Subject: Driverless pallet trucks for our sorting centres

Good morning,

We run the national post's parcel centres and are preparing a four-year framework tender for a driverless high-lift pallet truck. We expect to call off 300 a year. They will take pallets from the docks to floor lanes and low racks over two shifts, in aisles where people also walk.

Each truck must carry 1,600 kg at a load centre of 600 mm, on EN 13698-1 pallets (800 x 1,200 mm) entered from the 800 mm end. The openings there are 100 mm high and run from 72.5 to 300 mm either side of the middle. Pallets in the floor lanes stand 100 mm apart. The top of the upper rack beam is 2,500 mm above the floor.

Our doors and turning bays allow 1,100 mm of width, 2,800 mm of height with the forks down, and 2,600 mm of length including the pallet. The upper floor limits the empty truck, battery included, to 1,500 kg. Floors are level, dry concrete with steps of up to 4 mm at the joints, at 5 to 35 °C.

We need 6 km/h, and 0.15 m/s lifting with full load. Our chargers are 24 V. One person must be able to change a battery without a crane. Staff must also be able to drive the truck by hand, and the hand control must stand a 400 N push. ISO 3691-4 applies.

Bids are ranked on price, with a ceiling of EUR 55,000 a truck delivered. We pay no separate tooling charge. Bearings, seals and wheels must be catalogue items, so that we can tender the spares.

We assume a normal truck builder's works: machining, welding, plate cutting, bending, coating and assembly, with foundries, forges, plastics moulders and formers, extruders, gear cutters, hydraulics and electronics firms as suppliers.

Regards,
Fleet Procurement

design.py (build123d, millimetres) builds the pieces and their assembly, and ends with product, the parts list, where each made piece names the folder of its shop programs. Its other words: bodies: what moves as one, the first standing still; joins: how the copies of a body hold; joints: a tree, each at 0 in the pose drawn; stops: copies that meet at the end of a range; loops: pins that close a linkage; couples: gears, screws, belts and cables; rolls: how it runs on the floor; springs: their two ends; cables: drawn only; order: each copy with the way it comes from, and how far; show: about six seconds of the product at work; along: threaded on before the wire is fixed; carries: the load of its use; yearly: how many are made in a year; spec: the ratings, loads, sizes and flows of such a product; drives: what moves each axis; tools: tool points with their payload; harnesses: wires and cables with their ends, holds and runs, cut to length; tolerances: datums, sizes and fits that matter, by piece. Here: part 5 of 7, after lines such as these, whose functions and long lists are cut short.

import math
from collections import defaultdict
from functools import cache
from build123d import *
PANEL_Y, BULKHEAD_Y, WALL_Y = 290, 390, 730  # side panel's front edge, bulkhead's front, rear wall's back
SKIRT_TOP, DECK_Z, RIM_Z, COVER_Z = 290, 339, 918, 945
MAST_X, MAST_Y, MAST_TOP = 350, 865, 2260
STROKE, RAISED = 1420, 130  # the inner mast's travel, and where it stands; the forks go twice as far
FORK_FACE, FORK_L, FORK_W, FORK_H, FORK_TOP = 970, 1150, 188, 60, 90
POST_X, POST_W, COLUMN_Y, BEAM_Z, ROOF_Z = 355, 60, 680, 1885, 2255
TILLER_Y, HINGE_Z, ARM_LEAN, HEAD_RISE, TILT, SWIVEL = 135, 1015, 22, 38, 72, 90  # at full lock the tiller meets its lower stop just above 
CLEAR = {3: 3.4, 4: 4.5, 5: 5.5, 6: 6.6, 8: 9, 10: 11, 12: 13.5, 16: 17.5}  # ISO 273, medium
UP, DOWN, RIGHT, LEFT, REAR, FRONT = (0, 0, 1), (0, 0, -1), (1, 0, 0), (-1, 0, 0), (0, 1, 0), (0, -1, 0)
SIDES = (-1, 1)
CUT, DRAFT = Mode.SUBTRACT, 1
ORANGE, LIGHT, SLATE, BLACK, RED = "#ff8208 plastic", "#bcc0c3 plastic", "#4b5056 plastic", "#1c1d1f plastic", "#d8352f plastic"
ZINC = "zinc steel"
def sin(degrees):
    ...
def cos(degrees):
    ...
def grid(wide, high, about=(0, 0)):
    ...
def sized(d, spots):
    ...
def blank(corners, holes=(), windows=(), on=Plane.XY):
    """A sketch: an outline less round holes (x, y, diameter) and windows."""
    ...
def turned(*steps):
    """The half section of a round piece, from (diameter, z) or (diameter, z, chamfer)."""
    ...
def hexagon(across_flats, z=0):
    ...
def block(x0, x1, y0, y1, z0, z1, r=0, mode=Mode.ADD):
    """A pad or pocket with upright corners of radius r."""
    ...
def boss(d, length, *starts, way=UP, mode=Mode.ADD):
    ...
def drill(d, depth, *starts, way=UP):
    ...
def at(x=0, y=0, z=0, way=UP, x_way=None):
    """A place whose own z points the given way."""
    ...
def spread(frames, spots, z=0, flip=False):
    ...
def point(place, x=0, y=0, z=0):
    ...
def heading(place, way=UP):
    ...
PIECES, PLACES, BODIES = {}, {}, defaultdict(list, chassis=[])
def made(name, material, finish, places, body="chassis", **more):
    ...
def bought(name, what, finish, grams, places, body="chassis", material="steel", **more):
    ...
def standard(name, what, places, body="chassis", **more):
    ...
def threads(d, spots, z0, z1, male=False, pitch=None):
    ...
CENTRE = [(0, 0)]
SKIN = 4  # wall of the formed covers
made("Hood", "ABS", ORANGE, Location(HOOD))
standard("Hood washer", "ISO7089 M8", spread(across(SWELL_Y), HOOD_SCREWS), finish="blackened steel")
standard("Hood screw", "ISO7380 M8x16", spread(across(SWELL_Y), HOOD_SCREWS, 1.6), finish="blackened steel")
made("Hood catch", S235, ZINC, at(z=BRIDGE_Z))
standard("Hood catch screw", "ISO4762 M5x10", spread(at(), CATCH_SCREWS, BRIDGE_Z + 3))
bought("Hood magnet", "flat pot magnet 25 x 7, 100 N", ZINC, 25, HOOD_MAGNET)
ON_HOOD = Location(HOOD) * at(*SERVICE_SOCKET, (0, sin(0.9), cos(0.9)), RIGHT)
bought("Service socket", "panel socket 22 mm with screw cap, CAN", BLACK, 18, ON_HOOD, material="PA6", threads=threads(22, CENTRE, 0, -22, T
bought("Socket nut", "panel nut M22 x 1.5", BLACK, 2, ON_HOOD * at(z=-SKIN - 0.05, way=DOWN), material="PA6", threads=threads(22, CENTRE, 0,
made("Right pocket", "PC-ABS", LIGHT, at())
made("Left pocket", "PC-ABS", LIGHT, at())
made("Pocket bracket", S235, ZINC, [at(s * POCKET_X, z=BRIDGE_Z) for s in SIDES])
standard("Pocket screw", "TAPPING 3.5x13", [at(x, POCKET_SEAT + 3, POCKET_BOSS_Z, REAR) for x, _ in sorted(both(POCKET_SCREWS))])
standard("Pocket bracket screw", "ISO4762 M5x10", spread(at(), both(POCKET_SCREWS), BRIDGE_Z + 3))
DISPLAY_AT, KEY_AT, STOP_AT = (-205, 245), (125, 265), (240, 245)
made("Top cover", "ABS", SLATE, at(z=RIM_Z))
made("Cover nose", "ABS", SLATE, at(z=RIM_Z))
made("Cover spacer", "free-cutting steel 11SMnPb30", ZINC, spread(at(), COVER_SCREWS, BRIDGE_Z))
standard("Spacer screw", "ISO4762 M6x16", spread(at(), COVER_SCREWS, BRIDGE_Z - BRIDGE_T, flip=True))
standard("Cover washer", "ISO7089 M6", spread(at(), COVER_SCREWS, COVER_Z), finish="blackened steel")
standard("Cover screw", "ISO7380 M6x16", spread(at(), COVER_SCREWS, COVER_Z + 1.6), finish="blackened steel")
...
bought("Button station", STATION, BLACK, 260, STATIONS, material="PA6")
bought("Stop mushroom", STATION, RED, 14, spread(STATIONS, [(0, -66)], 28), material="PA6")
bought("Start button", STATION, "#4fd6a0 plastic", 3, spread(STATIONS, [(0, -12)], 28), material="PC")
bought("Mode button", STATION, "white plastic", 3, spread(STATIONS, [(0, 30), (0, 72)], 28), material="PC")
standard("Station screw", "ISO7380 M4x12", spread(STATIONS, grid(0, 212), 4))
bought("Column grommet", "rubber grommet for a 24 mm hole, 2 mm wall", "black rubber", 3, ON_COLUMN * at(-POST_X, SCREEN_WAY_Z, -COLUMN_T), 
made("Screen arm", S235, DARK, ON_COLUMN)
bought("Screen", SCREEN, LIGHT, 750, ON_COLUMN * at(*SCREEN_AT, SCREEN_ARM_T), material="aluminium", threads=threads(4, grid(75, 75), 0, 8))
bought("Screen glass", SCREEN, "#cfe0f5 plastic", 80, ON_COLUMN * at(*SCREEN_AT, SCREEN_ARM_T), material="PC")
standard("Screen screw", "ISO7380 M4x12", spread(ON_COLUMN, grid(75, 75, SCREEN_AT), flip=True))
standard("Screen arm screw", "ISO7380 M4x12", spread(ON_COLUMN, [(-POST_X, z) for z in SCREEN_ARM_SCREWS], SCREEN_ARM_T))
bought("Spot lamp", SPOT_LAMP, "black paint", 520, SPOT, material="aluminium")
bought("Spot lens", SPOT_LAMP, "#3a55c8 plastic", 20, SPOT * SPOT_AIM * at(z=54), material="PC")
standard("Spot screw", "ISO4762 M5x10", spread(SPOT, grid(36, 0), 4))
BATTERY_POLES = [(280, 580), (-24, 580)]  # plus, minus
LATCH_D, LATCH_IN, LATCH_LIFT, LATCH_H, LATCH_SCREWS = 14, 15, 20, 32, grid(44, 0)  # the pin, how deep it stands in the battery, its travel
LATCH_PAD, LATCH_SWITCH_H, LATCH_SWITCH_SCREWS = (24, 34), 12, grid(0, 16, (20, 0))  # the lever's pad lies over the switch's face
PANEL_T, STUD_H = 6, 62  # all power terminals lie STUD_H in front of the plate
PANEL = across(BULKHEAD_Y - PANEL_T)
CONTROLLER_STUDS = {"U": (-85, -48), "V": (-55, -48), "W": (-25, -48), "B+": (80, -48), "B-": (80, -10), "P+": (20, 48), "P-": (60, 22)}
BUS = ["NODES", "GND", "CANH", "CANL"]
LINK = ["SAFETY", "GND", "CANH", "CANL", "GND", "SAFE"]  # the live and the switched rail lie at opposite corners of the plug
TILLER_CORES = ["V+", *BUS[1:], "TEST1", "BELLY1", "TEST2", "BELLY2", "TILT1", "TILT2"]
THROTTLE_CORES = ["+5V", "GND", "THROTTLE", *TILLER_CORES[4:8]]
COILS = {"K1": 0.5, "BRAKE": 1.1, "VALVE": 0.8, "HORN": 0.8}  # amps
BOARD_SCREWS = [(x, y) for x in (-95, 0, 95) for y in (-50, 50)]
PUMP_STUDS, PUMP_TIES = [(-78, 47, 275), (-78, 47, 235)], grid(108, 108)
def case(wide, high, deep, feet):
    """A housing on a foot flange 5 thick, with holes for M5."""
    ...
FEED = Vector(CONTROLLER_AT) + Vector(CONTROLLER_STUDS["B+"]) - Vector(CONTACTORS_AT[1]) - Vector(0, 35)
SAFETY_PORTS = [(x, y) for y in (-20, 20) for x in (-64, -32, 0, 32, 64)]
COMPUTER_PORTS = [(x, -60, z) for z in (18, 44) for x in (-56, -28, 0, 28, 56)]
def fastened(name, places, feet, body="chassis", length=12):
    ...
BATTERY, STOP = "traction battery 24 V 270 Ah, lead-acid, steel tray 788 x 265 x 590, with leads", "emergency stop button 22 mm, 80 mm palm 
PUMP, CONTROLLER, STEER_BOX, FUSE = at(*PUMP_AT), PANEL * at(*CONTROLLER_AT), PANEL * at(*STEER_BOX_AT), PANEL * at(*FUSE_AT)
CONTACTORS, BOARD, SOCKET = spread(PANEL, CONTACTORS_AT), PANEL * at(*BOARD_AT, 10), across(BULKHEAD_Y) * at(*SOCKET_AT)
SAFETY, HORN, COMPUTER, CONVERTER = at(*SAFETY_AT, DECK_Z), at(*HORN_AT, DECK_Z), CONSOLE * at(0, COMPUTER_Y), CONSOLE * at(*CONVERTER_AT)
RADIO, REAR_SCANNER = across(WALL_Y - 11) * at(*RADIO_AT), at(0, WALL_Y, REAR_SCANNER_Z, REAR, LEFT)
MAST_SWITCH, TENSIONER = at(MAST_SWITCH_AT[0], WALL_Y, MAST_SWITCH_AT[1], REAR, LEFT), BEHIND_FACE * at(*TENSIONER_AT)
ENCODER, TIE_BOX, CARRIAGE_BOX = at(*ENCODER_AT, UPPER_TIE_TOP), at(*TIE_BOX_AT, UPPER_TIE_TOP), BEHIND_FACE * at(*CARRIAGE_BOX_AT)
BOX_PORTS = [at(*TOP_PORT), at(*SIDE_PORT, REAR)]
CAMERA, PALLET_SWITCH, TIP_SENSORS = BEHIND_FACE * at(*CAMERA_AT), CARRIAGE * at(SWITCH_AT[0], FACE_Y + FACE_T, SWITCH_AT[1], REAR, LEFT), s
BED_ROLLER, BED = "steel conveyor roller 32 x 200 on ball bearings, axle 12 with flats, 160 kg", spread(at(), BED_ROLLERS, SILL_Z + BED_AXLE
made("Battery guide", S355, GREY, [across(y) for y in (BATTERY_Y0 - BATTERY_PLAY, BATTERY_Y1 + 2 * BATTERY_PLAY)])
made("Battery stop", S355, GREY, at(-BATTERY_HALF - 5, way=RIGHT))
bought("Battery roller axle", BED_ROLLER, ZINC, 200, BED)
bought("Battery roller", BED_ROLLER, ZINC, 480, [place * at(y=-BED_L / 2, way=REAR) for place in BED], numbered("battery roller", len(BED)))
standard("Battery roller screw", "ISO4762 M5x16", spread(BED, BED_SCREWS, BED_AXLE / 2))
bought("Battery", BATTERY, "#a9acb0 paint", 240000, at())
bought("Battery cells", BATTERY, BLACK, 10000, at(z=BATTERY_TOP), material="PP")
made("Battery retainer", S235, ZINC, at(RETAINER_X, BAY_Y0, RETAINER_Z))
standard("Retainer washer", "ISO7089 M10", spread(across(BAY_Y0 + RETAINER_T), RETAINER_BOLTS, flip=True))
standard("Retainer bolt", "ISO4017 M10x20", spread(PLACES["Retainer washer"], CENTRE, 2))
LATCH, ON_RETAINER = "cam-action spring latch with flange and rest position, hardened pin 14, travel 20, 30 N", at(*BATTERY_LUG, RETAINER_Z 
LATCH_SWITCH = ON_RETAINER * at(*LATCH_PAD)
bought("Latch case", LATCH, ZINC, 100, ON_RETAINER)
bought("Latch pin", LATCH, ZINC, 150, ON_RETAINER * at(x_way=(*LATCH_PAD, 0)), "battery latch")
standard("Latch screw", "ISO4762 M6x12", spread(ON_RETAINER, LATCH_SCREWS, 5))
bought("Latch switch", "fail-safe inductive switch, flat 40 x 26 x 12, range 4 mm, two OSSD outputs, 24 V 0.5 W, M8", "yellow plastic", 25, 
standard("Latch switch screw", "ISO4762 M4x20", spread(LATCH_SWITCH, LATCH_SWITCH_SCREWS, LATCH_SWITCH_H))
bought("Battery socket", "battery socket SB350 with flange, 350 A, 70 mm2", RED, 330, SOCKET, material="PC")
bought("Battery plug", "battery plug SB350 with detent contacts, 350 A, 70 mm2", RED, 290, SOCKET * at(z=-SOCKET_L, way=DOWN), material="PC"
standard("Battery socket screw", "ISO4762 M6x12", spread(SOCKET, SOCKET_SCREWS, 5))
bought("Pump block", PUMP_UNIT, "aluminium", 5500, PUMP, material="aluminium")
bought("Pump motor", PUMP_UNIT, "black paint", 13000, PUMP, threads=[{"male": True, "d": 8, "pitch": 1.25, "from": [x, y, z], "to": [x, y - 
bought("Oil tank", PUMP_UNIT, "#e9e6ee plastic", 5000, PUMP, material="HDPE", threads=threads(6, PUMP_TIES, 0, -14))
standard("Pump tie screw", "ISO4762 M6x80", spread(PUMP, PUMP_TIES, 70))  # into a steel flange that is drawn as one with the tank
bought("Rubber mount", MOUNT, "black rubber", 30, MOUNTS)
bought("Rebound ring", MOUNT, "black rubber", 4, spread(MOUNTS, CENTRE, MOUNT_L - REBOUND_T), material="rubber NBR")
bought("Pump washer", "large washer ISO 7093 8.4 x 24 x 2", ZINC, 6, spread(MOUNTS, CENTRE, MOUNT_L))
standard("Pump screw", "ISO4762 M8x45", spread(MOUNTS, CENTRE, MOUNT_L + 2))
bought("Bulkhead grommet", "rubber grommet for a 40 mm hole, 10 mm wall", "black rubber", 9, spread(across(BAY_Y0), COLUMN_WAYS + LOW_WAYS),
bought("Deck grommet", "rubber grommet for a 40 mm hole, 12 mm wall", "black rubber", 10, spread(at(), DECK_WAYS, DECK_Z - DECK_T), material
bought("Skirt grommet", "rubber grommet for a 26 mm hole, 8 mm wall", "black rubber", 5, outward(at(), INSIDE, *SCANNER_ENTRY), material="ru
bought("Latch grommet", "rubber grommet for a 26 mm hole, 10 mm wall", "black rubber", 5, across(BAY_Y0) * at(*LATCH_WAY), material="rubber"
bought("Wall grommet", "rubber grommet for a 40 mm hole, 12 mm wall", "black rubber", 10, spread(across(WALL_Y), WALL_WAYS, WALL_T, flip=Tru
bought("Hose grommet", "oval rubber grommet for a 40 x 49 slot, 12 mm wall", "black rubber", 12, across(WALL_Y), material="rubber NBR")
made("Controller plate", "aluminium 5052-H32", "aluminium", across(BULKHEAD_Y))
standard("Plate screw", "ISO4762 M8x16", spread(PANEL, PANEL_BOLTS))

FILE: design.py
bought("Main controller", "combined traction and pump controller 24 V, 275 A three-phase and 300 A chopper, steering outlet fused at 30 A, pressure input, CAN", SLATE, 2600, CONTROLLER, material="aluminium",
       threads=threads(8, CONTROLLER_STUDS.values(), STUD_H, STUD_H + 16, True))
fastened("Main controller", CONTROLLER, grid(216, 100), length=10)
bought("Steering controller", "steering controller 24 V, limited to 21 A lasting and 45 A for 10 s, CAN", SLATE, 800, STEER_BOX, material="aluminium")
fastened("Steering controller", STEER_BOX, grid(126, 70), length=10)
bought("Contactor", "sealed line contactor 24 V 350 A, coil 12 W, a mirror contact and two auxiliary contacts 3 A, varistors across coil and auxiliaries", BLACK, 650, CONTACTORS, material="PA6", threads=threads(8, grid(0, 50, (0, 10)), STUD_H, STUD_H + 16, True))
fastened("Contactor", CONTACTORS, grid(62, 0), length=10)
bought("Main fuse", "fuse holder with 250 A main fuse and 10 A control fuse", BLACK, 180, FUSE, material="PA6", threads=threads(8, grid(0, 50), STUD_H, STUD_H + 16, True))
fastened("Main fuse", FUSE, grid(50, 0), length=10)
made("Fuse bar", "copper", "copper", CONTACTORS[0] * at(0, 35, STUD_H, x_way=REAR))
made("Contactor bar", "copper", "copper", CONTACTORS[1] * at(0, -15, STUD_H))
made("Feed bar", "copper", "copper", CONTACTORS[1] * at(0, 35, STUD_H, x_way=tuple(FEED)))
standard("Terminal nut", "ISO4032 M8", [*spread(CONTROLLER, CONTROLLER_STUDS.values(), STUD_H + 3), *spread(CONTACTORS, grid(0, 50, (0, 10)), STUD_H + 3), *spread(FUSE, grid(0, 50), STUD_H + 3),
                                        *[ON_CARRIER * at(x, y, z + 3) for x, y, z in MOTOR_STUDS], *[PUMP * at(x, y - 3, z, FRONT) for x, y, z in PUMP_STUDS]])
made("Interface board", "FR4", "green plastic", BOARD)
bought("Standoff", "hexagon standoff M3 x 10, male and female, stud 5", "brass", 2, spread(BOARD, BOARD_SCREWS, -10), material="brass", threads=threads(3, CENTRE, 0, -5, True) + threads(3, CENTRE, 10, 3))
standard("Board screw", "ISO4762 M3x6", spread(BOARD, BOARD_SCREWS, 1.6))
bought("Safety controller", "safety controller with speed monitor, 24 V 8 W, ten round ports", "yellow plastic", 850, SAFETY, material="PA6")
fastened("Safety controller", SAFETY, grid(186, 60))
bought("Horn", "horn 24 V 0.8 A", "black paint", 200, HORN)
fastened("Horn", HORN, grid(76, 0))
bought("Computer", "fanless navigation computer 24 V 35 W, Ethernet, isolated and terminated CAN and lamp outputs on M12", "aluminium", 1800, COMPUTER, material="aluminium")
fastened("Computer", COMPUTER, grid(186, 90), length=10)
bought("Converter", "isolated converter 24 V to 24 V, 100 W", "aluminium", 380, CONVERTER, material="aluminium")
fastened("Converter", CONVERTER, grid(136, 0), length=10)
bought("Radio", "WLAN client with aerial, 24 V 4 W", BLACK, 260, RADIO, material="aluminium")
standard("Radio screw", "ISO7380 M4x8", spread(RADIO, grid(116, 0), 4))
bought("Height encoder", "absolute draw-wire encoder 2 m, 24 V, CAN", "aluminium", 650, ENCODER, material="aluminium")
fastened("Height encoder", ENCODER, grid(96, 0))
bought("Wire stud", "wire end M8 for a draw-wire encoder", ZINC, 12, INNER * at(*ENCODER_AT, INNER_Z1, DOWN), "inner mast", threads=threads(8, CENTRE, 0, -12, True))
bought("Junction box", "Ethernet I/O node 24 V 2 W: three-port switch on M12 (two pairs data, two pairs supply), three sensor inputs on M8", BLACK, 130, [TIE_BOX, CARRIAGE_BOX], ["chassis", "carriage"], "PA6",
       threads=[{"male": False, "d": 12, "pitch": 1, "from": point(port), "to": point(port, z=-10)} for port in BOX_PORTS])
bought("Lift cable plug", "M12 plug, 8 poles, moulded on its cable", BLACK, 14, [TIE_BOX * BOX_PORTS[0], CARRIAGE_BOX * BOX_PORTS[1]], ["chassis", "carriage"], "PA6", threads=threads(12, CENTRE, 0, -9, True, 1))
fastened("Junction box", [TIE_BOX, CARRIAGE_BOX], grid(0, 52), ["chassis", "carriage"])
bought("Pallet camera", "depth camera 24 V 5 W", BLACK, 300, CAMERA, "carriage", "aluminium")
fastened("Pallet camera", CAMERA, grid(130, 0), "carriage")
bought("Pallet switch", "flat photoelectric switch 24 V, background suppression, range 2 to 30 mm", "blue plastic", 40, PALLET_SWITCH, "carriage", "PBT")
fastened("Pallet switch", PALLET_SWITCH, grid(44, 0), "carriage")
bought("Tip sensor", "fork-tip photoelectric sensor 24 V, with lead", "blue plastic", 25, TIP_SENSORS, "carriage", "PBT")
standard("Tip sensor screw", "ISO4762 M4x25", spread(TIP_SENSORS, grid(0, 24), -20, flip=True), "carriage")
bought("Rear scanner", "compact safety laser scanner, 24 V 4 W, M12", BLACK, 300, REAR_SCANNER, material="aluminium")
fastened("Rear scanner", REAR_SCANNER, REAR_SCANNER_SCREWS)
SAFE_SWITCH, CARRIAGE_SWITCH = "fail-safe inductive switch 40 x 40, range 15 mm, two OSSD outputs, 24 V 1 W, M12", at(CARRIAGE_SWITCH_AT[0], WALL_Y, CARRIAGE_SWITCH_AT[1], REAR, LEFT)
bought("Mast switch", SAFE_SWITCH, "yellow plastic", 220, MAST_SWITCH, material="PBT")
fastened("Mast switch", MAST_SWITCH, MAST_SWITCH_SCREWS)
bought("Carriage switch", SAFE_SWITCH, "yellow plastic", 220, CARRIAGE_SWITCH, material="PBT")
fastened("Carriage switch", CARRIAGE_SWITCH, MAST_SWITCH_SCREWS)
bought("Display", "battery and hour display with keypad, 24 V 2 W, CAN", "#d5dde8 plastic", 260, at(*DISPLAY_AT, COVER_Z), material="ABS", threads=threads(50, CENTRE, 0, -14, True, 1.5))
bought("Display nut", "panel nut M50 x 1.5", BLACK, 5, at(*DISPLAY_AT, COVER_Z - SKIN, DOWN), material="PA6", threads=threads(50, CENTRE, 0, 4, pitch=1.5))
bought("Key switch", "panel key switch 22 mm, 1 NO, 24 V 10 A", BLACK, 60, at(*KEY_AT, COVER_Z), material="PA6", threads=threads(22, CENTRE, 0, -40, True, 1.5))
bought("Stop switch", STOP, BLACK, 50, at(*STOP_AT, COVER_Z), material="PA6", threads=threads(22, CENTRE, 0, -44, True, 1.5))
bought("Stop palm", STOP, "#a51f2c plastic", 40, at(*STOP_AT, COVER_Z + 22), material="PA6")
bought("Switch nut", "panel nut M22 x 1.5", BLACK, 2, spread(at(), [KEY_AT, STOP_AT], COVER_Z - SKIN, flip=True), material="PA6", threads=threads(22, CENTRE, 0, 4, pitch=1.5))


def make_sheave_stud():
    with BuildPart() as stud:
        revolve(turned((0, -10), (10, -10, 0.6), (10, 0), (24, 0), (24, 3.9), (15, 3.9), (15, 18.1), (24, 18.1), (24, 23, 1), (0, 23)))
        extrude(hexagon(8, 23), -5, mode=CUT)
    return stud.part


def make_cable_sheave():
    root, rim = SHEAVE_ROOT / 2, SHEAVE_RIM / 2
    with BuildPart() as sheave:
        revolve(blank([(7.55, 4), (rim, 4), (rim, 6), (root, 7.5, 3.4), (root, 14.5, 3.4), (rim, 16), (rim, 18), (7.55, 18)], on=Plane.XZ))
    return sheave.part


def make_cable_clamp():
    with BuildPart() as clamp:
        block(-16, 16, -10, 10, 0, CLAMP_H, 2)
        drill(CLEAR[5], CLAMP_H, *CLAMP_SCREWS)
        drill(LIFT_CABLE_D, 20, (0, -10, CLAMP_H / 2), way=REAR)
    return clamp.part


def make_cable_tensioner():
    """The spring lies inside the rail and draws the clamp down."""
    with BuildPart() as rail:
        case(26, 90, 12, TENSIONER_SCREWS)
    return rail.part


def make_tensioner_clamp():
    with BuildPart() as clamp:
        block(-13, 13, -15, 15, 12, 30, 2)
        drill(LIFT_CABLE_D, 30, (0, -15, FACE_Y - SHEAVE_Y - SHEAVE_R), way=REAR)
    return clamp.part


SHEAVE, SPRUNG_CLAMP = "cable sheave 156, root 136, with ball bearing on an M10 stud", "sprung cable tensioner with clamp, 30 N, travel 50"
bought("Sheave stud", SHEAVE, ZINC, 60, ON_SHEAVE_LUG, "inner mast", threads=threads(10, CENTRE, 0, -10, True))
bought("Cable sheave", SHEAVE, BLACK, 260, ON_SHEAVE_LUG, "sheave", "PA6")
bought("Cable clamp", "block clamp for a 6.5 mm cable, DIN 3015", BLACK, 12, CLAMP, material="PP")
standard("Cable clamp screw", "ISO4762 M5x30", spread(CLAMP, CLAMP_SCREWS, CLAMP_H))
bought("Cable tensioner", SPRUNG_CLAMP, "aluminium", 90, TENSIONER, "carriage", "aluminium")
bought("Tensioner clamp", SPRUNG_CLAMP, BLACK, 15, TENSIONER, "carriage", "PA6")
fastened("Cable tensioner", TENSIONER, TENSIONER_SCREWS, "carriage")


# ---------------------------------------------------------------- wiring
# Drive rail, 24 V, fused at 250 A: battery, SB350 plug, main fuse, 350 A contactors K1 and K2 in series, by 2 x 70 mm2. It feeds the main controller
#   (traction motor 3 x 50 mm2, pump motor 2 x 50 mm2) and, by a 30 A fuse and 2 x 6 mm2, the steering controller (steering motor 3 x 4 mm2).
# Control rail, 24 V, 10 A: control fuse, key switch, interface board. The board splits it into
#   NODES, 3 A: both controllers' logic, display, wheel angle sensor and horn, all by the control loom;
#   SAFETY, 5 A: safety controller, and from its sensor ports, each limited to 1 A, three scanners, the mast, carriage, latch and tilt switches and the tiller board;
#   HEAD, 5 A: converter and computer, by the mast loom. The computer feeds laser, radio, screen, lamps, height encoder and the two I/O nodes of the carriage's sensors.
# The safety controller also reads the three stop buttons, the stations' three keys and the motor encoder's second channel.
#   It holds the truck to 0.3 m/s while the mast switch misses its vane, and lets it stand while the battery's latch is not down.
#   It mutes the rear scanner, at 0.3 m/s, only while the carriage switch sees its vane; with the forks higher, whatever that scanner sees stops the truck.
#   Driverless and forks first, it ends that creep after 1.3 m, and allows it only once the scanner, under raised forks, has found the way clear up to the pallet.
#   Two clocked test outputs each feed one tilt switch and one NC contact of the belly button, which pass the tiller board as bare tracks.
#   Hand mode needs both tilt switches on. Either belly contact, open, ends the travel toward the operator, and channels that differ stop the truck.
# It stops the truck by two channels, and reads both contactors' mirror contacts before it starts it again:
#   SAFE, through the board, feeds K1, brake and lowering valve;
#   SAFE B, from a port of its own, feeds K2, whose auxiliary contacts lie in the returns of brake and lowering valve.
# The board's four transistors switch K1, brake, lowering valve and horn. The tiller board reads the throttle and the lift, lower and horn buttons.
# The main controller reads the load pressure, and ends the lowering when it falls to that of slack chains.
# CAN and the encoders' signals run in screened twisted pairs, with their ground.
TRUCK, BATTERY_AMPS = at(), 220  # lasting: traction 110, pump 80, steering 21 and controls
HARNESSES, TIE_BASES = [], []
CLIP_WALL, CLIP_BORES = 2.5, {"Scanner cable clip": 6, "Loom clip": 9}
RAILS = ("B+", "DRIVE", "CONTROL", "+24V", "NODES", "SAFETY", "SAFE", "SAFE B", "HEAD", "CLEAN", "+5V", "V+")
COLOURS = {**dict.fromkeys(RAILS, "red"), "GND": "black", "0V": "black", "CANH": "yellow", "CANL": "green"}
SENSOR, NODE, KEYS = ["V+", "0V", "A", "B"], ["V+", "0V", "CANH", "CANL"], ["KEYS", "START", "RESET", "MODE"]
SCANNER_CORES = ["V+", "0V", "OSSD1", "OSSD2", "FIELD1", "FIELD2", "FIELD3", "WARN"]


def make_tie_base():
    with BuildPart() as base:
        block(-9.5, 9.5, -6.5, 6.5, 0, 1.5, 1.5)
        block(-4.5, 4.5, -3.5, 3.5, 1.5, 4.5)
        block(-2.5, 2.5, -3.5, 3.5, 1.5, 3.2, mode=CUT)
    return base.part


def make_p_clip(bore):
    """The cable runs along x."""
    with BuildPart() as clip:
        boss(bore + 2 * CLIP_WALL, 12, (-6, 0, bore / 2 + CLIP_WALL), way=RIGHT)
        extrude(blank([(-6, 0), (6, 0), (6, 20, 5), (-6, 20, 5)], sized(CLEAR[5], CLIP_SCREW)), 2)
        drill(bore, 12, (-6, 0, bore / 2 + CLIP_WALL), way=RIGHT)
    return clip.part


def end(on, by, frame, spot, out, **more):
    return {"on": on if on[-1].isdigit() else f"{on}-1", "by": by, "at": point(frame, *spot), "out": heading(frame, out), **more}


def lug(on, spot, out, stud=FRONT):
    return end(on, "ring M8", TRUCK, spot, out, row=stud)


def controller_lug(stud, out):
    return lug("Main controller", point(CONTROLLER, *CONTROLLER_STUDS[stud], STUD_H), out)


def header(ref, board="Interface board-1"):
    return {"board": board, "ref": ref}


def safety_port(k, by="M12 8"):
    return end("Safety controller", by, SAFETY, (*SAFETY_PORTS[k - 1], 56), UP, keyed=f"marked X{k}")


def computer_port(k, by="M12 8"):
    return end("Computer", by, COMPUTER, COMPUTER_PORTS[k - 1], FRONT, keyed=f"marked X{k}")


def tied(host, place, lift=9, body="chassis"):
    """A tie base on the host's face; the bundle runs along the place's x."""
    TIE_BASES.append((host, place, body))
    return {"tie": f"Tie base-{len(TIE_BASES)}", "at": point(place, z=lift), "along": heading(place, RIGHT)}


def on_rail(z, aside):
    return {"tie": "Cable rail-1", "at": [CABLE_RAIL_AT[0] + aside, CABLE_RAIL_AT[1], z], "along": UP}


def clipped(name, k):
    """In a screwed hose clamp or P-clip."""
    place, lift = PLACES[name][k - 1], CLIP_BORES[name] / 2 + CLIP_WALL if name in CLIP_BORES else HOSE_LIFT
    return {"by": f"{name}-{k}", "at": point(place, z=lift), "along": heading(place, RIGHT)}


def wires(a, b, nets, amps=0.1, size="0.5 mm2"):
    """Neighbouring pins of two ends, from "end.pin" on."""
    (a, i), (b, j) = a.split("."), b.split(".")
    return [[net, f"{a}.{int(i) + k}", f"{b}.{int(j) + k}", f"{size} {COLOURS.get(net, 'white')}", 0.05 if "CAN" in net else amps] for k, net in enumerate(nets)]


def pairs(a, b, nets, amps=0.1):
    """The same as a screened cable of one or two twisted pairs."""
    cores = [[net, start.split(".")[1], stop.split(".")[1], COLOURS.get(net, "white"), load] for net, start, stop, _, load in wires(a, b, nets, amps)]
    count = math.ceil(len(nets) / 2)
    return {"kind": f"{count}x2x0.34 twisted-pair screened cable", "d": (3.5, 5.1)[count - 1], "from": a.split(".")[0], "to": b.split(".")[0], "cores": cores}


def cable(kind, d, nets=(), amps=0.3, a="a", b="b", first=1):
    cores = [[net, str(pin), str(pin), COLOURS.get(net, "white"), amps] for pin, net in enumerate(nets, first)]
    return {"kind": kind, "d": d, "from": a, "to": b, **({"cores": cores} if nets else {"amps": amps})}


def safe_switch_lead(name, switch, port, first):
    """Supply and both outputs of a fail-safe switch, to four pins of a port from the first on."""
    cores = [[f"{name} {net}", str(k + 1), str(first + k), COLOURS.get(net, "white"), 0.1] for k, net in enumerate(SCANNER_CORES[:4])]
    return {"kind": "4x0.25 cable", "d": 4.8, "from": switch, "to": port, "cores": cores}


def taped(*via):
    return {"via": list(via), "cover": "tape"}


def harness(name, after, ends, runs, holds=None, **leads):
    HARNESSES.append({"name": name, "after": after, "ends": ends, "holds": holds or {}, "runs": runs, **leads})


def single(name, after, a, via, b, what, **holds):
    """One cable or hose between two units."""
    harness(name, after, {"a": a, "b": b}, [["a", *via, "b"]], holds, cables=[what])


def power_lead(net, a, via, b, amps):
    harness(f"Lead {net}", "Horn screw-1", {"a": a, "b": b}, [["a", *via, "b"]], wires=[[net, "a.1", "b.1", "50 mm2 flex black", amps]])


def battery_pair(name, after, plug, plus, minus, ways):
    harness(name, after, {"plug": plug, "plus": plus, "minus": minus}, [["plug", *ways[0], "plus"], ["plug", *ways[1], "minus"]],
            wires=[["B+", "plug.1", "plus.1", "70 mm2 silicone red", BATTERY_AMPS], ["GND", "plug.2", "minus.1", "70 mm2 silicone black", BATTERY_AMPS]])


# Power.
battery_pair("Battery leads", "Battery plug-1", end("Battery plug", "lead", PLACES["Battery plug"][0], (0, 0, SOCKET_L), UP, row=LEFT, pitch=SOCKET_W / 2),
             *[end("Battery cells", "mould", at(*pole, BATTERY_TOP + 5), (11 * s, 0, 0), (s, 0, 0)) for pole, s in zip(BATTERY_POLES, SIDES)], [[200], [200]])
battery_pair("Socket leads", "Horn screw-1", end("Battery socket", "lead", SOCKET, (0, 0, 12), UP, row=LEFT, pitch=SOCKET_W / 2),
             lug("Main fuse", point(FUSE, 0, 25, STUD_H), UP), controller_lug("B-", RIGHT), [[125], [149]])
for phase, stud, length in zip("UVW", MOTOR_STUDS, (255, 288, 322)):
    power_lead(phase, controller_lug(phase, DOWN), [length], lug("Traction motor", point(ON_CARRIER, *stud), RIGHT, UP), 105)
power_lead("P+", controller_lug("P+", RIGHT), [235, [100, 280, 845]], lug("Pump motor", point(PUMP, *PUMP_STUDS[0]), LEFT), 80)  # 200 A for 15% of the time
power_lead("P-", controller_lug("P-", RIGHT), [170, [112, 306, 802]], lug("Pump motor", point(PUMP, *PUMP_STUDS[1]), LEFT), 80)
harness("Steering supply", "Horn screw-1",
        {"tap": end("Main controller", "XT90", CONTROLLER, (35, -70, 24), FRONT), "steer": end("Steering controller", "XT90", STEER_BOX, (35, -50, 22), FRONT)},
        [["tap", 120, "t", 140, "steer"]], {"t": tied("Controller plate-1", PANEL * at(-110, 680))}, wires=wires("tap.1", "steer.1", ["DRIVE", "GND"], 21, "6 mm2 flex"))
single("Steering motor cable", "Horn screw-1", end("Steering motor", "lead", ON_CARRIER, (*PINION_AT, STEERING_L), UP), [300, [-150, 230, 720]],
       end("Steering controller", "Powerpole 3", STEER_BOX, (30, -30, 42), UP), cable("3x4 cable", 10.1, ["SU", "SV", "SW"], 14))

# Control loom.
harness("Control loom", "Bridge screw-1",
        {"supply": header("J1"), "coils": header("J2"), "link": header("J3"), "bus": header("J4"),
         "safety": safety_port(6, "M17 6"), "stops": safety_port(8), "speed": safety_port(2, "M12 4"), "cutoff": safety_port(3),
         "fuse": end("Main fuse", "spade 6.3", FUSE, (-17, -14, 28), LEFT), "minus": controller_lug("B-", LEFT),
         "key": end("Key switch", "spade 6.3", at(*KEY_AT, COVER_Z), (0, 0, -40), DOWN, row=REAR, pitch=10),
         "stop": end("Stop switch", "Micro-Fit 2x2", at(*STOP_AT, COVER_Z), (0, 0, -44), DOWN, keyed="yellow housing"),
         "display": end("Display", "Micro-Fit 2x2", at(*DISPLAY_AT, COVER_Z), (0, 0, -14), DOWN),
         "service": end("Service socket", "Micro-Fit 2x1", ON_HOOD, (0, 0, -22), DOWN),
         "main": end("Main controller", "Deutsch 12", CONTROLLER, (-55, 30, 58), UP), "steer": end("Steering controller", "Mini-Fit 2x6", STEER_BOX, (0, 20, 42), UP),
         "swivel": end("Tiller sensor", "Micro-Fit 2x2", UNDER_BRIDGE, (38, 0, 18), RIGHT, keyed="grey housing"),
         **{f"k{k}": end(f"Contactor-{k}", "Mini-Fit 2x4", CONTACTORS[k - 1], (0, -40, 54), UP, row=RIGHT, keyed=f"marked K{k}") for k in (1, 2)},
         "brake": end("Brake magnet", "Deutsch 2", ON_CARRIER, (0, -74, MOTOR_L + 34), FRONT),
         **{f"channel{k}": end("Traction motor", "M12 4", ON_CARRIER, ENCODER_SOCKETS[k - 1], FRONT, keyed=f"marked {k}") for k in (1, 2)},
         "valve": end("Pump block", "Deutsch 2", PUMP, (-46, -96, 30), LEFT), "horn": end("Horn", "spade 6.3", HORN, (-31, 0, 22), LEFT, row=REAR, pitch=9),
         "angle": end("Wheel angle sensor", "M12 5", ON_CARRIER, (*FEELER_AT, 46), UP), "pressure": end("Pump block", "M8 3", PUMP, (-79, -45, 30), LEFT),
         "turns": end("Steering motor", "M8 4", ON_CARRIER * at(*PINION_AT), (0, -44, STEERING_L - 22), FRONT),
         "latch": end("Latch switch", "M8 4", LATCH_SWITCH, (31, 0, LATCH_SWITCH_H / 2), RIGHT, after="Retainer bolt-1")},
        [taped("coils", 180, [10, 280, 450], "low"), taped("link", 185, [25, 290, 470], "low"), taped("supply", 200, [15, 280, 575], "middle"), taped("bus", 205, [-5, 275, 570], "middle"),
         taped("low", 124, "middle", 129, "high"),
         taped("low", 125, [-10, 215, 478], [10, 180, 470], "safety"), taped("low", 185, [10, 225, 480], [65, 180, 480], "stops"), taped("low", 175, [-5, 205, 478], [35, 150, 478], "speed"),
         taped("middle", 275, [45, 185, 570], "cutoff"), taped("middle", 215, [70, 228, 610], "pressure"),
         taped("high", 480, [-60, 205, 795], [-120, 150, 700], [-149, 125, 520], "angle"), taped("low", 480, [0, 235, 420], [90, 222, 362], [196, 190, 358], [203, 125, 360], "horn"),
         taped("middle", 165, [10, 250, 590], "k2"), taped("middle", 240, [20, 235, 595], [80, 285, 570], "k1"), taped("low", 285, [20, 215, 570], [130, 180, 590], "valve"),
         taped("low", 250, [-25, 195, 560], [-65, 115, 562], "turns"), taped("middle", 225, [15, 245, 690], [62, 295, 700], [78, 338, 700], "fuse"),
         taped("middle", 310, [-30, 195, 685], [-110, 90, 660], "motor"), taped("motor", 105, "channel1"), taped("motor", 77, "channel2"), taped("motor", 110, "brake"),
         taped("high", 150, [-45, 245, 815], "main"), taped("middle", 185, [-8, 280, 735], "minus"), taped("high", 225, [20, 240, 835], [100, 258, 855], "key"),
         taped("high", 330, [30, 220, 825], [200, 225, 865], "stop"), taped("high", 270, [-8, 232, 815], [75, 185, 845], "swivel"),
         taped("high", 300, [-55, 225, 840], [-180, 240, 860], "display"), taped("high", 330, [-60, 215, 815], [-220, 270, 825], "steer"),
         taped("high", 350, [-40, 200, 830], [-150, 190, 820], "service"),
         taped("high", 385, [-45, 268, 845], [-48, 325, 880], [LATCH_WAY[0], BAY_Y0, LATCH_WAY[1]], [5, 435, 885], "bay", 135, [45, 440, 806], "latch")],
        {"low": on_rail(520, 14), "middle": on_rail(640, 15), "high": on_rail(765, 15), "motor": {"at": [-190, 65, 635], "along": LEFT}, "bay": tied("Bulkhead-1", at(45, BAY_Y0, 845, REAR, DOWN))},
        wires=[*wires("fuse.1", "key.1", ["CONTROL"], 7.5, "AWG16"), *wires("key.2", "supply.1", ["+24V"], 7.5, "AWG16"), *wires("minus.1", "supply.2", ["GND"], 7.5, "AWG16"),
               *[wire for k, ((coil, amps), low_side) in enumerate(zip(COILS.items(), ["k1.2", "k2.5", "k2.7", "horn.2"]), 1)
                 for wire in wires(f"coils.{k}", low_side, [coil], amps) + wires(f"coils.{k + len(COILS)}", f"{coil.lower()}.1", ["NODES" if coil == "HORN" else "SAFE"], amps)],
               *wires("k2.6", "brake.2", ["BRAKE B"], COILS["BRAKE"]), *wires("k2.8", "valve.2", ["VALVE B"], COILS["VALVE"]),
               *wires("cutoff.1", "k2.1", ["SAFE B", "K2"], COILS["K1"]), *wires("cutoff.3", "k1.3", ["M11", "M12"]), *wires("cutoff.5", "k2.3", ["M21", "M22"]),
               *wires("link.1", "safety.1", LINK[:2], 3.7), *wires("link.5", "safety.5", LINK[4:], 2.4), *wires("stops.1", "stop.1", ["S11", "S12", "S21", "S22"])],
        cables=[*[pairs(f"bus.{4 * k + 1}", node, BUS, 0.2) for k, node in enumerate(["main.1", "steer.1", "display.1", "angle.2"])],
                pairs("link.3", "safety.3", BUS[2:]), pairs("main.3", "service.1", BUS[2:]), pairs("main.9", "pressure.1", ["LOAD+", "LOAD-", "LOAD"]),
                pairs("main.5", "channel1.1", ["E1+", "E1-", "E1A", "E1B"]), pairs("speed.1", "channel2.1", ["E2+", "E2-", "E2A", "E2B"]),
                pairs("steer.5", "turns.1", ["E3+", "E3-", "E3A", "E3B"]), pairs("steer.9", "swivel.1", ["T+", "T-", "TA", "TB"]), safe_switch_lead("LATCH", "latch", "stops", 5)])

# Scanners, mast and carriage switches, and hoses.
SCANNER_CABLE = cable("8x0.25 cable", 6, SCANNER_CORES)
single("Left scanner cable", "Skirt grommet-2", end("Safety scanner-1", "M12 8", SCANNERS[0], (-15, 50, -34), REAR),
       [400, [-432, 105, 160], [-396, 140, 160], [-355, 105, 165], [-300, 35, 180], "t", 475, [-75, 55, 240], [-60, 82, 333], [-50, 90, 450]], safety_port(1), SCANNER_CABLE,
       t=tied("Skirt-1", at(-200, PLATE, 190, REAR), 8))
single("Right scanner cable", "Skirt grommet-2", end("Safety scanner-2", "M12 8", SCANNERS[1], (15, 50, -34), REAR),
       [340, [432, 105, 160], [396, 140, 160], [355, 105, 165], [325, 40, 180], "t", 410, [215, 50, 245], [215, 82, 333], [205, 90, 450]], safety_port(5), SCANNER_CABLE,
       t=tied("Skirt-1", at(270, PLATE, 190, REAR), 8))
for name, places in (("Scanner cable clip", [CLIPS["scanner"]]), ("Loom clip", [CLIPS["wall"], CLIPS["floor"]])):
    bought(name, f"rubber-lined P-clip DIN 3016, {CLIP_BORES[name]} mm", ZINC, 6, places)
    standard(f"{name} screw", "ISO4762 M5x10", spread(places, CLIP_SCREW, 2))
single("Rear scanner cable", "Rear scanner screw-1", end("Rear scanner", "lead", REAR_SCANNER, (0, 22, 4), DOWN),
       [180, "t", 665, [0, 395, 150], [30, 290, 200], [40, 275, 333], [44, 245, 450]], safety_port(7), SCANNER_CABLE, t=clipped("Scanner cable clip", 1))
harness("Mast switch cable", "Carriage switch screw-1",
        {"mast": end("Mast switch", "M12 4", MAST_SWITCH, (0, -20, 28), FRONT, keyed="marked MAST"), "low": end("Carriage switch", "M12 4", CARRIAGE_SWITCH, (0, -20, 28), FRONT, keyed="marked LOW"), "b": safety_port(9)},
        [["mast", 85, "wall"], ["low", 125, "wall"], taped("wall", 270, [WALL_WAYS[1][0], 742, 175], [WALL_WAYS[1][0], BAY_Y1, WALL_WAYS[1][1]], "floor", 710, [-8, 395, 142], [40, 285, 195], [48, 272, 333], [85, 235, 470], "b")],
        {"wall": clipped("Loom clip", 1), "floor": clipped("Loom clip", 2)},
        cables=[safe_switch_lead("MAST", "mast", "b", 1), safe_switch_lead("LOW", "low", "b", 5)])
HOSE = cable("black hydraulic hose 14x8, steel braid, 350 bar", HOSE_D, amps=0)
single("Pressure hose", "Hose grommet-1", end("Pump block", "fitting", PUMP, (-79, -10, 30), LEFT),
       [412, [115, 265, 520], [110, 265, 333], "rib", 465, [108, 305, 140], [100, 395, 105], "leg", 262, [88, 724, 138], "wall", 164],
       end("Tee block", "fitting", TEE, (0, -TEE_PORT, TEE_Z), FRONT), HOSE, **{name: clipped("Hose clamp", k) for k, name in enumerate(HOSE_CLAMPS, 1)})
for k, (hand, s) in enumerate(zip(("Left", "Right"), SIDES), 1):
    single(f"{hand} cylinder hose", "Tie bolt-1", end("Tee block", "fitting", TEE, (-s * TEE_PORT, 0, TEE_Z), (-s, 0, 0)), [375],
           end(f"Burst valve-{k}", "fitting", PLACES["Hose elbow"][k - 1], (0, ELBOW_H, ELBOW_X), REAR, drawn=f"Hose elbow-{k}"), HOSE)

# Mast loom and the head's cables.
LAN = cable("Cat6", 5.5, amps=0.4)


def on_post(side, z, aside=0):
    return tied(f"Post-{SIDES.index(side) + 1}", at(side * POST_X + aside, WALL_Y, z, FRONT, UP))


def under_beam(x, y):
    return tied("Crossbeam-1", at(x, y, BEAM_Z - BEAM_T, DOWN))


harness("Mast loom", "Radio screw-1",
        {"head": {**header("J6"), "keyed": "grey housing"}, "stops": safety_port(10, "M12 12"), "converter": end("Converter", "Mini-Fit 2x1", CONVERTER, (44, 25, 18), REAR, keyed="marked IN"),
         "can": computer_port(5, "M12 5"), "lamps": computer_port(4), "spot": end("Spot lamp", "Micro-Fit 2x1", SPOT, (0, 2, 0), DOWN),
         **{f"station{k}": end(f"Button station-{k}", "Micro-Fit 2x4", STATIONS[k - 1], (0, 0, 0), DOWN) for k in (1, 2)},
         **{f"lamp{k}": end(f"Signal lamp-{k}", "Micro-Fit 2x1", LAMPS[k - 1], (0, 0, 0), DOWN) for k in (1, 2)}},
        [taped("head", 275, [186, 322, 595], "wall"), taped("stops", 385, [172, 240, 500], [192, 325, 610], "wall"),
         taped("wall", 385, [260, 365, 800], [335, 352, 848], [348, 395, 858], "side", 450, [358, 660, 850], [355, 705, 908], "right1", 530, "right2", 415, [340, 715, 1845], "beam2"),
         taped("right1", 145, "station2"), taped("right2", 160, "lamp2"), {"via": ["beam2", 135, "spot"], "cover": "sleeve"},
         taped("beam2", 355, "beam1", 420, [-345, 708, 1845], "left2", 300, "left1", 145, "station1"), taped("left2", 160, "lamp1"),
         taped("beam2", 245, [75, 712, 1880], [48, 665, 1910], "window"), taped("window", 105, "can"), taped("window", 105, "lamps"), taped("window", 115, point(CONSOLE, 58, 160, 20), "converter")],
        {"wall": tied("Bulkhead-1", at(205, BULKHEAD_Y, 720, FRONT, UP)), "side": tied("Side plate-2", at(INSIDE, 520, 858, LEFT, REAR)),
         "right1": on_post(1, 1120), "right2": on_post(1, 1630), "left1": on_post(-1, 1340, -10), "left2": on_post(-1, 1630, -10),
         "beam1": under_beam(-170, 698), "beam2": under_beam(170, 710), "window": {"at": point(CONSOLE, 44, 140, -4), "along": heading(CONSOLE, (0, cos(20), sin(20)))}},
        wires=[*wires("head.1", "converter.1", ["HEAD", "GND"], 3.5, "0.75 mm2"),
               *wires("stops.1", "station2.1", ["STOP A", "STOP B"]), *wires("station2.3", "station1.1", ["LINK A", "LINK B"]), *wires("station1.3", "stops.3", ["BACK A", "BACK B"]),
               *wires("stops.5", "station2.5", [f"{key} R" for key in KEYS]), *wires("stops.9", "station1.5", [f"{key} L" for key in KEYS]),
               *[wire for k, lamp in enumerate(["lamp1", "lamp2", "spot"]) for wire in wires(f"lamps.{2 * k + 1}", f"{lamp}.1", [f"L{k + 1}+", f"L{k + 1}-"], 0.25)]],
        cables=[pairs("head.4", "can.3", BUS[1:])])
single("Computer supply", "Radio screw-1", end("Converter", "Mini-Fit 2x1", CONVERTER, (14, 25, 24), REAR, keyed="marked OUT"), [135], computer_port(9, "M12 power"), cable("2x0.75 cable", 5.5, ["CLEAN", "0V"], 3.3))
single("Screen cable", "Radio screw-1", end("Screen", "M12 8", ON_COLUMN * at(*SCREEN_AT, SCREEN_ARM_T), (-55, 72, 16), REAR, after="Screen arm screw-1"),
       [345, [-315, 640, 1505], [-POST_X, COLUMN_Y, SCREEN_WAY_Z], "post", 315, [-335, 720, 1845], "beam", 390, [-62, 712, 1884], point(CONSOLE, -54, 130, -12)], computer_port(1), LAN,
       post=on_post(-1, 1690, 12), beam=under_beam(-200, 713))
single("Laser cable", "Radio screw-1", end("Navigation laser", "M12 8", ON_LASER_PLATE, (0, 10, 0), DOWN), [195, [0, LASER_Y + 8, ROOF_Z], point(CONSOLE, 0, 468, 0)],
       end("Computer", "M12 8", COMPUTER, (0, 60, 48), REAR), LAN)
single("Radio cable", "Radio screw-1", end("Radio", "M12 8", RADIO, (-30, -32, 17), FRONT), [230, [-30, 665, 1925], point(CONSOLE, -30, 160, 0)], computer_port(2), LAN)
single("Height encoder cable", "Tie bolt-1", end("Height encoder", "M12 5", ENCODER, (40, 0, 60), RIGHT), [300, [-4, 720, 1905], point(CONSOLE, -6, 135, 0)], computer_port(8, "M12 5"),
       cable("4x0.25 screened cable", 5, NODE, first=2))
single("Mast box cable", "Tie bolt-1", end("Junction box-1", "M12 8", TIE_BOX, (-42, 0, 15), LEFT), [310, [22, 720, 1900], point(CONSOLE, 10, 160, -4)], computer_port(3), LAN)

# Carriage.
TIP_LEAD = cable("3x0.14 cable", 3.5, SENSOR[:3], 0.05)

def tip_lead(k, way, lengths, port):
    x = SIDES[k - 1] * LEAD_X
    through = [point(CARRIAGE, x, y, LEAD_Z) for y in (FORK_FACE + CONDUIT_L + 15, FORK_FACE + CONDUIT_L - 20, FORK_FACE + 20, FACE_Y)]
    single(f"Fork-tip lead {k}", "Tip sensor screw-1", end(f"Tip sensor-{k}", "lead", TIP_SENSORS[k - 1], (0, -20, -10), FRONT),
           [lengths[0], *through, point(CARRIAGE, x, FACE_Y - 18, 95), "t", lengths[1], *[point(BEHIND_FACE, *spot) for spot in way]],
           end("Junction box-2", "M8 3", CARRIAGE_BOX, (port, -18, 15), FRONT, fitted_in_place=True, keyed=f"marked {k}"), TIP_LEAD,
           t=tied("Carriage plate-1", BEHIND_FACE * at(x, 160, x_way=REAR), 6.5, "carriage"))


tip_lead(1, [(-80, 215, 5), (70, 215, 8)], (1285, 310), 0)
tip_lead(2, [], (1285, 125), 28)
single("Pallet switch lead", "Tip sensor screw-1", end("Pallet switch", "lead", PALLET_SWITCH, (0, 20, 7), REAR),
       [92, "t", 178, point(BEHIND_FACE, *SWITCH_LEAD, -FACE_T / 2), point(BEHIND_FACE, 74, 228, 18)],
       end("Junction box-2", "M8 3", CARRIAGE_BOX, (-28, -18, 15), FRONT, keyed="marked 3"), TIP_LEAD,
       t=tied("Carriage plate-1", BEHIND_FACE * at(SWITCH_LEAD[0], 150, -FACE_T, DOWN, REAR), 6.5, "carriage"))
single("Camera cable", "Tip sensor screw-1", end("Pallet camera", "M12 8", CAMERA, (-20, 20, 20), REAR), [125], end("Junction box-2", "M12 8", CARRIAGE_BOX, (-42, 0, 15), LEFT), LAN)


# Tiller: the wires twist in the hollow spindle and bend at the arm's hinge.
def head_entry(x, y):
    return [point(HEAD, HEAD_WAY[0] + x, HEAD_WAY[1] + y, z) for z in (-HEAD_LOW - 10, FLOOR_Z + CORE_T + 3)]


harness("Tiller cable", "Bridge screw-1", {"a": {**safety_port(4, "M12 12"), "fitted_in_place": True}, "b": {**header("J1", "Tiller board-1"), "after": "Head screw-1"}},
        [["a", 380, [85, 160, 560], [-15, 205, 600], "rail", 500, [-25, 190, 785], point(ON_BRIDGE, z=-35), point(TILLER, z=YOKE_Z), point(TILLER, 0, 4, 0), point(ARM, 0, 11, 62), "arm", 225,
          point(ARM, -14, -6, 160), *head_entry(3, 0), point(HEAD, -26, 60, 8), "b"]],
        {"rail": on_rail(700, -11), "arm": tied("Tiller arm-1", ARM * at(ARM_T - ARM_W / 2, 12, 122, RIGHT, (0, -sin(25), cos(25))), 7, "tiller")},
        cables=[cable("5x2x0.14 twisted-pair screened robot cable", 4.7, TILLER_CORES, 0.1)])
for k, s in enumerate(SIDES, 1):
    single(f"Tilt switch lead {k}", "Head screw-1", end(f"Tilt switch-{k}", "lead", TILT_SWITCHES[k - 1], (0, SWITCH_END, SWITCH_W / 2), REAR),
           [295, point(ARM, s * 16, -8, 125), *head_entry(-3, -2 * s), point(HEAD, 18 - 6 * s, 60, 12)], {**header(f"J{3 * k - 1}", "Tiller board-1"), "keyed": f"marked {k}"},
           cable("3x0.14 cable", 3, [f"TEST{k}", "GND", f"TILT{k}"], 0.02))
harness("Throttle leads", "Tiller board screw-1", {"a": end("Throttle case", "lead", HEAD * at(*THROTTLE_AT), (-10, -6, 12), (0, -1, 1), row=RIGHT, pitch=2), "b": header("J3", "Tiller board-1")},
        [["a", 170, point(HEAD, -14, 276, 21), point(HEAD, -24, 200, 14), "b"]], wires=wires("a.1", "b.1", THROTTLE_CORES, 0.02, "AWG26"))

harness("Button leads", "Head screw-1", {"board": header("J4", "Tiller board-1"), **{f"b{k}": end(f"Head button-{k}", "lead", place, (0, 0, -16), DOWN, row=RIGHT, pitch=4) for k, place in enumerate(PLACES["Head button"], 1)}},
        [["board", 135, "b1"], ["board", 100, point(HEAD, 62, 125, 6), "b2"], ["board", 110, point(HEAD, -14, 170, 6), "b3"]],
        wires=[wire for k, net in enumerate(["LOWER", "LIFT", "HOOT"]) for wire in wires(f"board.{2 * k + 1}", f"b{k + 1}.1", [net, "GND"], 0.01, "AWG26")])

bought("Tie base", "self-adhesive cable tie base 19 x 13", BLACK, 0.6, [place for _, place, _ in TIE_BASES], [body for *_, body in TIE_BASES], "PA6")


# ---------------------------------------------------------------- joins
def copies(name, *numbers):
    return [f"{name}-{k}" for k in numbers or range(1, len(PLACES[name]) + 1)]


def joined(kind, *pairs):
    """Joins the copies of two pieces; where one has more copies, they share those of the other evenly."""
    joins = []
    for first, second in pairs:
        a, b = (name if isinstance(name, list) else copies(name) for name in (first, second))
        count = max(len(a), len(b))
        joins += [[a[k * len(a) // count], b[k * len(b) // count], kind] for k in range(count)]
    return joins


COLUMN_NUTS = {"Left column": copies("Nut plate")[:8], "Right column": copies("Nut plate")[8:]}
# Screws in metal are set with medium thread-locking adhesive and terminal nuts on spring washers; neither is listed
JOINS = [
    *joined("weld", ("Side plate", "Bulkhead"), ("Side plate", "Rear wall"), ("Side plate", "Skirt"), ("Cheek", "Side plate"), ("Cheek", "Skirt"), ("Battery floor", "Bulkhead"),
            ("Battery floor", "Rear wall"), ("Battery guide", "Battery floor"), ("Battery stop", ["Side plate-1"]), ("Deck", "Bulkhead"), ("Deck", "Cheek"), ("Gear guard", "Deck"), ("Rib", "Deck"), ("Rib", "Bulkhead"), ("Rib", "Skirt"),
            ("Castor shelf", "Rib"), ("Castor shelf", "Bulkhead"), ("Castor shelf", "Skirt"), ("Bumper pad", "Skirt"), ("Hood tab", "Skirt"), ("Cable rail", "Deck"), ("Bridge ledge", "Cheek"),
            ("Lid rail", "Rear wall"), ("Lid lug", "Rear wall"), ("Mast ledge", "Rear wall"), ("Leg bar", "Bulkhead"), ("Leg bar", "Rear wall"), ("Leg bar", "Battery floor"), ("Leg bar", "Leg nose"),
            ("Leg bar", copies("Leg plate", 1, 3)), ("Leg bar", copies("Leg plate", 2, 4)), ("Foot plate", "Leg bar"), ("Foot plate", "Rear wall"), ("Foot pad", "Foot plate"), ("Foot apron", "Foot plate")),
    *joined("weld", ("Outer rail", "Mast sole"), ("Outer rail", "Lower tie"), ("Outer rail", "Upper tie"), (copies("Tie gusset", 1, 2), "Lower tie"), (copies("Tie gusset", 3, 4), "Upper tie"),
            (copies("Tie gusset", 1, 2), "Outer rail"), (copies("Tie gusset", 3, 4), "Outer rail"), ("Inner rail", "Head tie"), ("Pulley lug", "Head tie"),
            ("Rail doubler", "Outer rail"), ("Rail doubler", "Mast sole"), ("Clamp tab", "Upper tie"), ("Hoisting eye", "Upper tie"), ("Sheave lug", "Head tie"), ("Height vane", "Foot tie"),
            (copies("Roller stub", 1, 2, 3, 4), "Inner rail"), (copies("Roller stub", 5, 6, 7, 8), "Roller plate"), ("Cylinder base", "Cylinder barrel"), ("Cylinder head", "Cylinder barrel"),
            ("Roller plate", "Carriage plate"), ("Anchor lug", "Carriage plate"), ("Anchor lug", "Roller plate"), ("Carriage vane", "Carriage plate"), ("Fork heel", "Carriage plate"), ("Fork", "Fork heel"), ("Fork bar", "Fork"),
            ("Fork bar", "Fork heel"), ("Fork bar", "Carriage plate"), ("Fork", "Carriage plate"), ("Tip shoe", "Fork"), ("Fork bar", "Tip shoe"), ("Fork conduit", copies("Fork bar", 2, 3))),
    *joined("weld", ("Spindle", "Yoke base"), ("Yoke lug", "Yoke base"), ("Strut lug", "Yoke base"), ("Swivel dog", "Yoke base"), ("Tilt vane", "Yoke base"),
            ("Arm doubler", "Tiller arm"), ("Head plate", "Tiller arm"), ("Tiller grip", "Head core")),
    *joined("weld", ("Upper guard", "Bumper plate"), ("Guard roof", "Upper guard"), ("Guard strut", "Guard roof"), ("Guard floor", "Guard strut"), ("Lower guard", "Guard floor"),
            ("Crossbeam", "Post"), ("Nut bar", "Post"), ("Console gusset", "Crossbeam"), ("Console back", "Console gusset"), ("Head panel", "Console gusset"), ("Strut cap", "Roof strut"), ("Strut cap", "Roof rail"),
            ("Roof plate", "Roof rail"), ("Laser post", "Roof plate"), ("Laser plate", "Laser post"), *[(plates, name) for name, plates in COLUMN_NUTS.items()]),
    *joined("weld", ("Cross wire", ["Mesh edge-1"]), ("Cross wire", ["Mesh edge-2"]), ("Mesh bar", ["Mesh edge-1"]), ("Mesh bar", ["Mesh edge-2"]),
            ("Upright wire", ["Cross wire-1"]), ("Upright wire", [f"Cross wire-{MESH_ROWS}"])),  # every crossing is resistance-welded
    # Bushes, wipers and ribbed plugs are sold oversize and drawn as fitted; rod seals are folded into their grooves; the tiller sensor's rotor grips with a clamping ring
    *joined("press", ("Rocker bush", "Rocker plate"), ("Roller axle", copies("Rocker plate", 1, 3)), ("Roller axle", copies("Rocker plate", 2, 4)), ("Roller bearing inner", "Roller axle"),
            ("Roller bearing outer", "Load roller"), ("Pulley bearing outer", "Chain pulley"), ("Rod seal", "Cylinder gland"), ("Rod wiper", "Cylinder gland"), ("Plunger end", "Plunger"),
            ("Head grommet", "Head core"), ("Spindle bearing outer", "Spindle housing"), ("Spindle bearing inner", "Spindle"), ("Pivot bush", "Yoke lug"), ("Strut foot pin", "Strut lug"),
            ("Strut top pin", "Tiller arm"), ("Tiller sensor rotor", "Spindle"), ("Foot tie dowel", "Foot tie"), ("Mast dowel", "Foot plate"),
            ("Mast dowel", "Mast sole"), ("Tie dowel", "Mast ledge"), ("Tie dowel", "Lower tie"), ("Post plug", "Post"), ("Strut plug", "Roof strut"), ("Rail plug", "Roof rail"), ("Pin hole plug", "Outer rail")),
    *[[f"Tie base-{k}", host, "glue"] for k, (host, *_) in enumerate(TIE_BASES, 1)],
    *joined("glue", ("Belly button", "Reversing plunger"), ("Hood magnet", "Hood"), ("Lid pull", "Battery lid"), ("Edge trim", "Crossbeam")),
    *joined("glue", ("Side roller holder", "Roller stub")),  # retaining compound
    *joined("magnet", ("Hood magnet", "Hood catch")),
    *joined("snap", ("Battery plug", "Battery socket")),
    *joined("rests", ("Stop tube", "Stop collar"), ("Pallet", "Fork"), ("Carton", "Pallet"), ("Carton lid", "Carton")),
]


# ---------------------------------------------------------------- joints
def hinge(name, on, place, limits=None, moves=None, **more):
    return {"name": name, "type": "hinge", "on": on, "moves": moves or name, "at": point(place), "axis": heading(place), **({"range": limits} if limits else {}), **more}


def slide(name, on, place, limits, moves=None, **more):
    return {**hinge(name, on, place, limits, moves, **more), "type": "slide"}


JOINTS = [
    hinge("steer", "chassis", DRIVE * at(z=SLEW_Z + 16), [-90, 90], "steering"),
    hinge("traction", "steering", WHEEL, moves="drive wheel"),
    slide("mast", "chassis", at(0, MAST_Y, 1000), [-RAISED, STROKE - RAISED], "inner mast"),
    slide("forks", "inner mast", at(0, MAST_Y, 700), [-RAISED, STROKE - RAISED], "carriage"),
    hinge("tiller swivel", "chassis", ON_BRIDGE, [-SWIVEL, SWIVEL], "yoke", holds_by="hand"),
    hinge("tiller tilt", "yoke", TILLER * at(way=RIGHT), [0, TILT], "tiller", holds_by="hand"),  # let go, the gas spring raises it to its stop
    hinge("strut tube", "tiller", at(*STRUT_ENDS[0], RIGHT)),
    slide("strut rod", "strut tube", PLACES["Strut tube"][0], [-36, 3]),
    hinge("thumbwheels", "tiller", PLACES["Throttle shaft"][0], [-30, 30], holds_by=["Throttle case-1", "Throttle shaft-1"]),
    slide("belly button", "tiller", PLACES["Reversing plunger"][0], [-4, 0], holds_by=["Throttle case-1", "Reversing plunger-1"]),
    hinge("lid", "chassis", at(0, *LID_PIVOT, LEFT), [0, LID_OPEN], holds_by=["Right lid hinge-1", "Right hinge leaf-1"]),
    slide("battery latch", "chassis", ON_RETAINER, [0, LATCH_LIFT], holds_by=["Latch case-1", "Latch pin-1"]),
    hinge("layshaft", "steering", DRIVE * at(LAYSHAFT_X, 0, 220)),
    hinge("rotor", "steering", DRIVE * at(z=GEAR_Z)),
    hinge("pinion", "chassis", ON_CARRIER * at(*PINION_AT)),
    hinge("feeler", "chassis", ON_CARRIER * at(*FEELER_AT)),
    slide("castor ram", "chassis", ON_CASTOR, [-CASTOR_DROP, CASTOR_RISE], holds_by="load"),  # it follows an uneven floor, so that the drive wheel keeps its load
    hinge("castor", "castor ram", ON_CASTOR * at(z=-18)),
    hinge("castor wheel", "castor", PLACES["Castor wheel"][0]),
    *[hinge(name, "chassis", place, [-ROCK, ROCK], holds_by="load") for name, place in zip(ROCKERS, PLACES["Rocker pin"])],  # they rock only on an uneven floor
    *[hinge(f"load roller {k + 1}", ROCKERS[k // 2], place) for k, place in enumerate(ROLLERS)],
    *[hinge(f"mast roller {k + 1}", SLIDERS[k // 4], place * at(z=STUB_SHOULDER + MAST_ROLLER_W / 2)) for k, place in enumerate(STUBS)],
    *[hinge(f"side roller {k + 1}", SLIDERS[k // 4], place) for k, place in enumerate(PLACES["Side roller"])],
    *[hinge(f"pulley {k + 1}", "inner mast", place) for k, place in enumerate(PULLEYS)],
    *[hinge(f"battery roller {k + 1}", "chassis", place * at(way=REAR)) for k, place in enumerate(BED)],
    hinge("sheave", "inner mast", ON_SHEAVE_LUG * at(z=11)),
]
STOPS = [
    {"joint": "mast", "at": -RAISED, "between": ["Foot tie-1", "Mast sole-1"]},
    {"joint": "mast", "at": STROKE - RAISED, "between": ["Stop tube-1", "Cylinder gland-1"]},
    *[{"joint": "tiller swivel", "at": s * SWIVEL, "between": ["Swivel dog-1", "Swivel stop-1"]} for s in SIDES],
    *[{"joint": "tiller tilt", "at": end, "between": ["Tilt stop screw-1", "Yoke lug-1"]} for end in (0, TILT)],
    {"joint": "lid", "at": 0, "between": ["Battery lid-1", "Bulkhead-1"]},
    {"joint": "lid", "at": LID_OPEN, "between": ["Battery lid-1", "Lid lug-1"]},
    *[{"joint": "castor ram", "at": end, "between": ["Castor ram-1", "Castor plate-1"]} for end in (-CASTOR_DROP, CASTOR_RISE)],
]
COUPLES = [
    {"follows": "pinion", "drive": "steer", "ratio": -RING_TEETH / PINION_TEETH, "between": ["Steering pinion-1", "Ring gear-1"]},
    {"follows": "feeler", "drive": "steer", "ratio": -RING_TEETH / PINION_TEETH, "between": ["Sensor pinion-1", "Ring gear-1"]},
    {"follows": "layshaft", "drive": "traction", "ratio": -BEVEL, "between": ["Layshaft-1", "Wheel shaft-1"], "unit": True},
    {"follows": "rotor", "drive": "layshaft", "ratio": -HELICAL, "between": ["Input pinion-1", "Layshaft-1"], "unit": True},
    {"follows": "forks", "drive": "mast", "ratio": 1, "cable": True},  # by the leaf chains
]


def over_pulley(x, start, end, radius=PULLEY_R, y=PULLEY_Y, z=PULLEY_Z):
    """From the outer mast over the head of the inner mast down to the carriage."""
    wrap = [["inner mast", [x, y - radius * cos(a), z + RAISED + radius * sin(a)], [0, sin(a), cos(a)]] for a in (0, 45, 90, 135, 180)]
    return [["chassis", [x, y - radius, start], UP], *wrap, ["carriage", end, DOWN]]
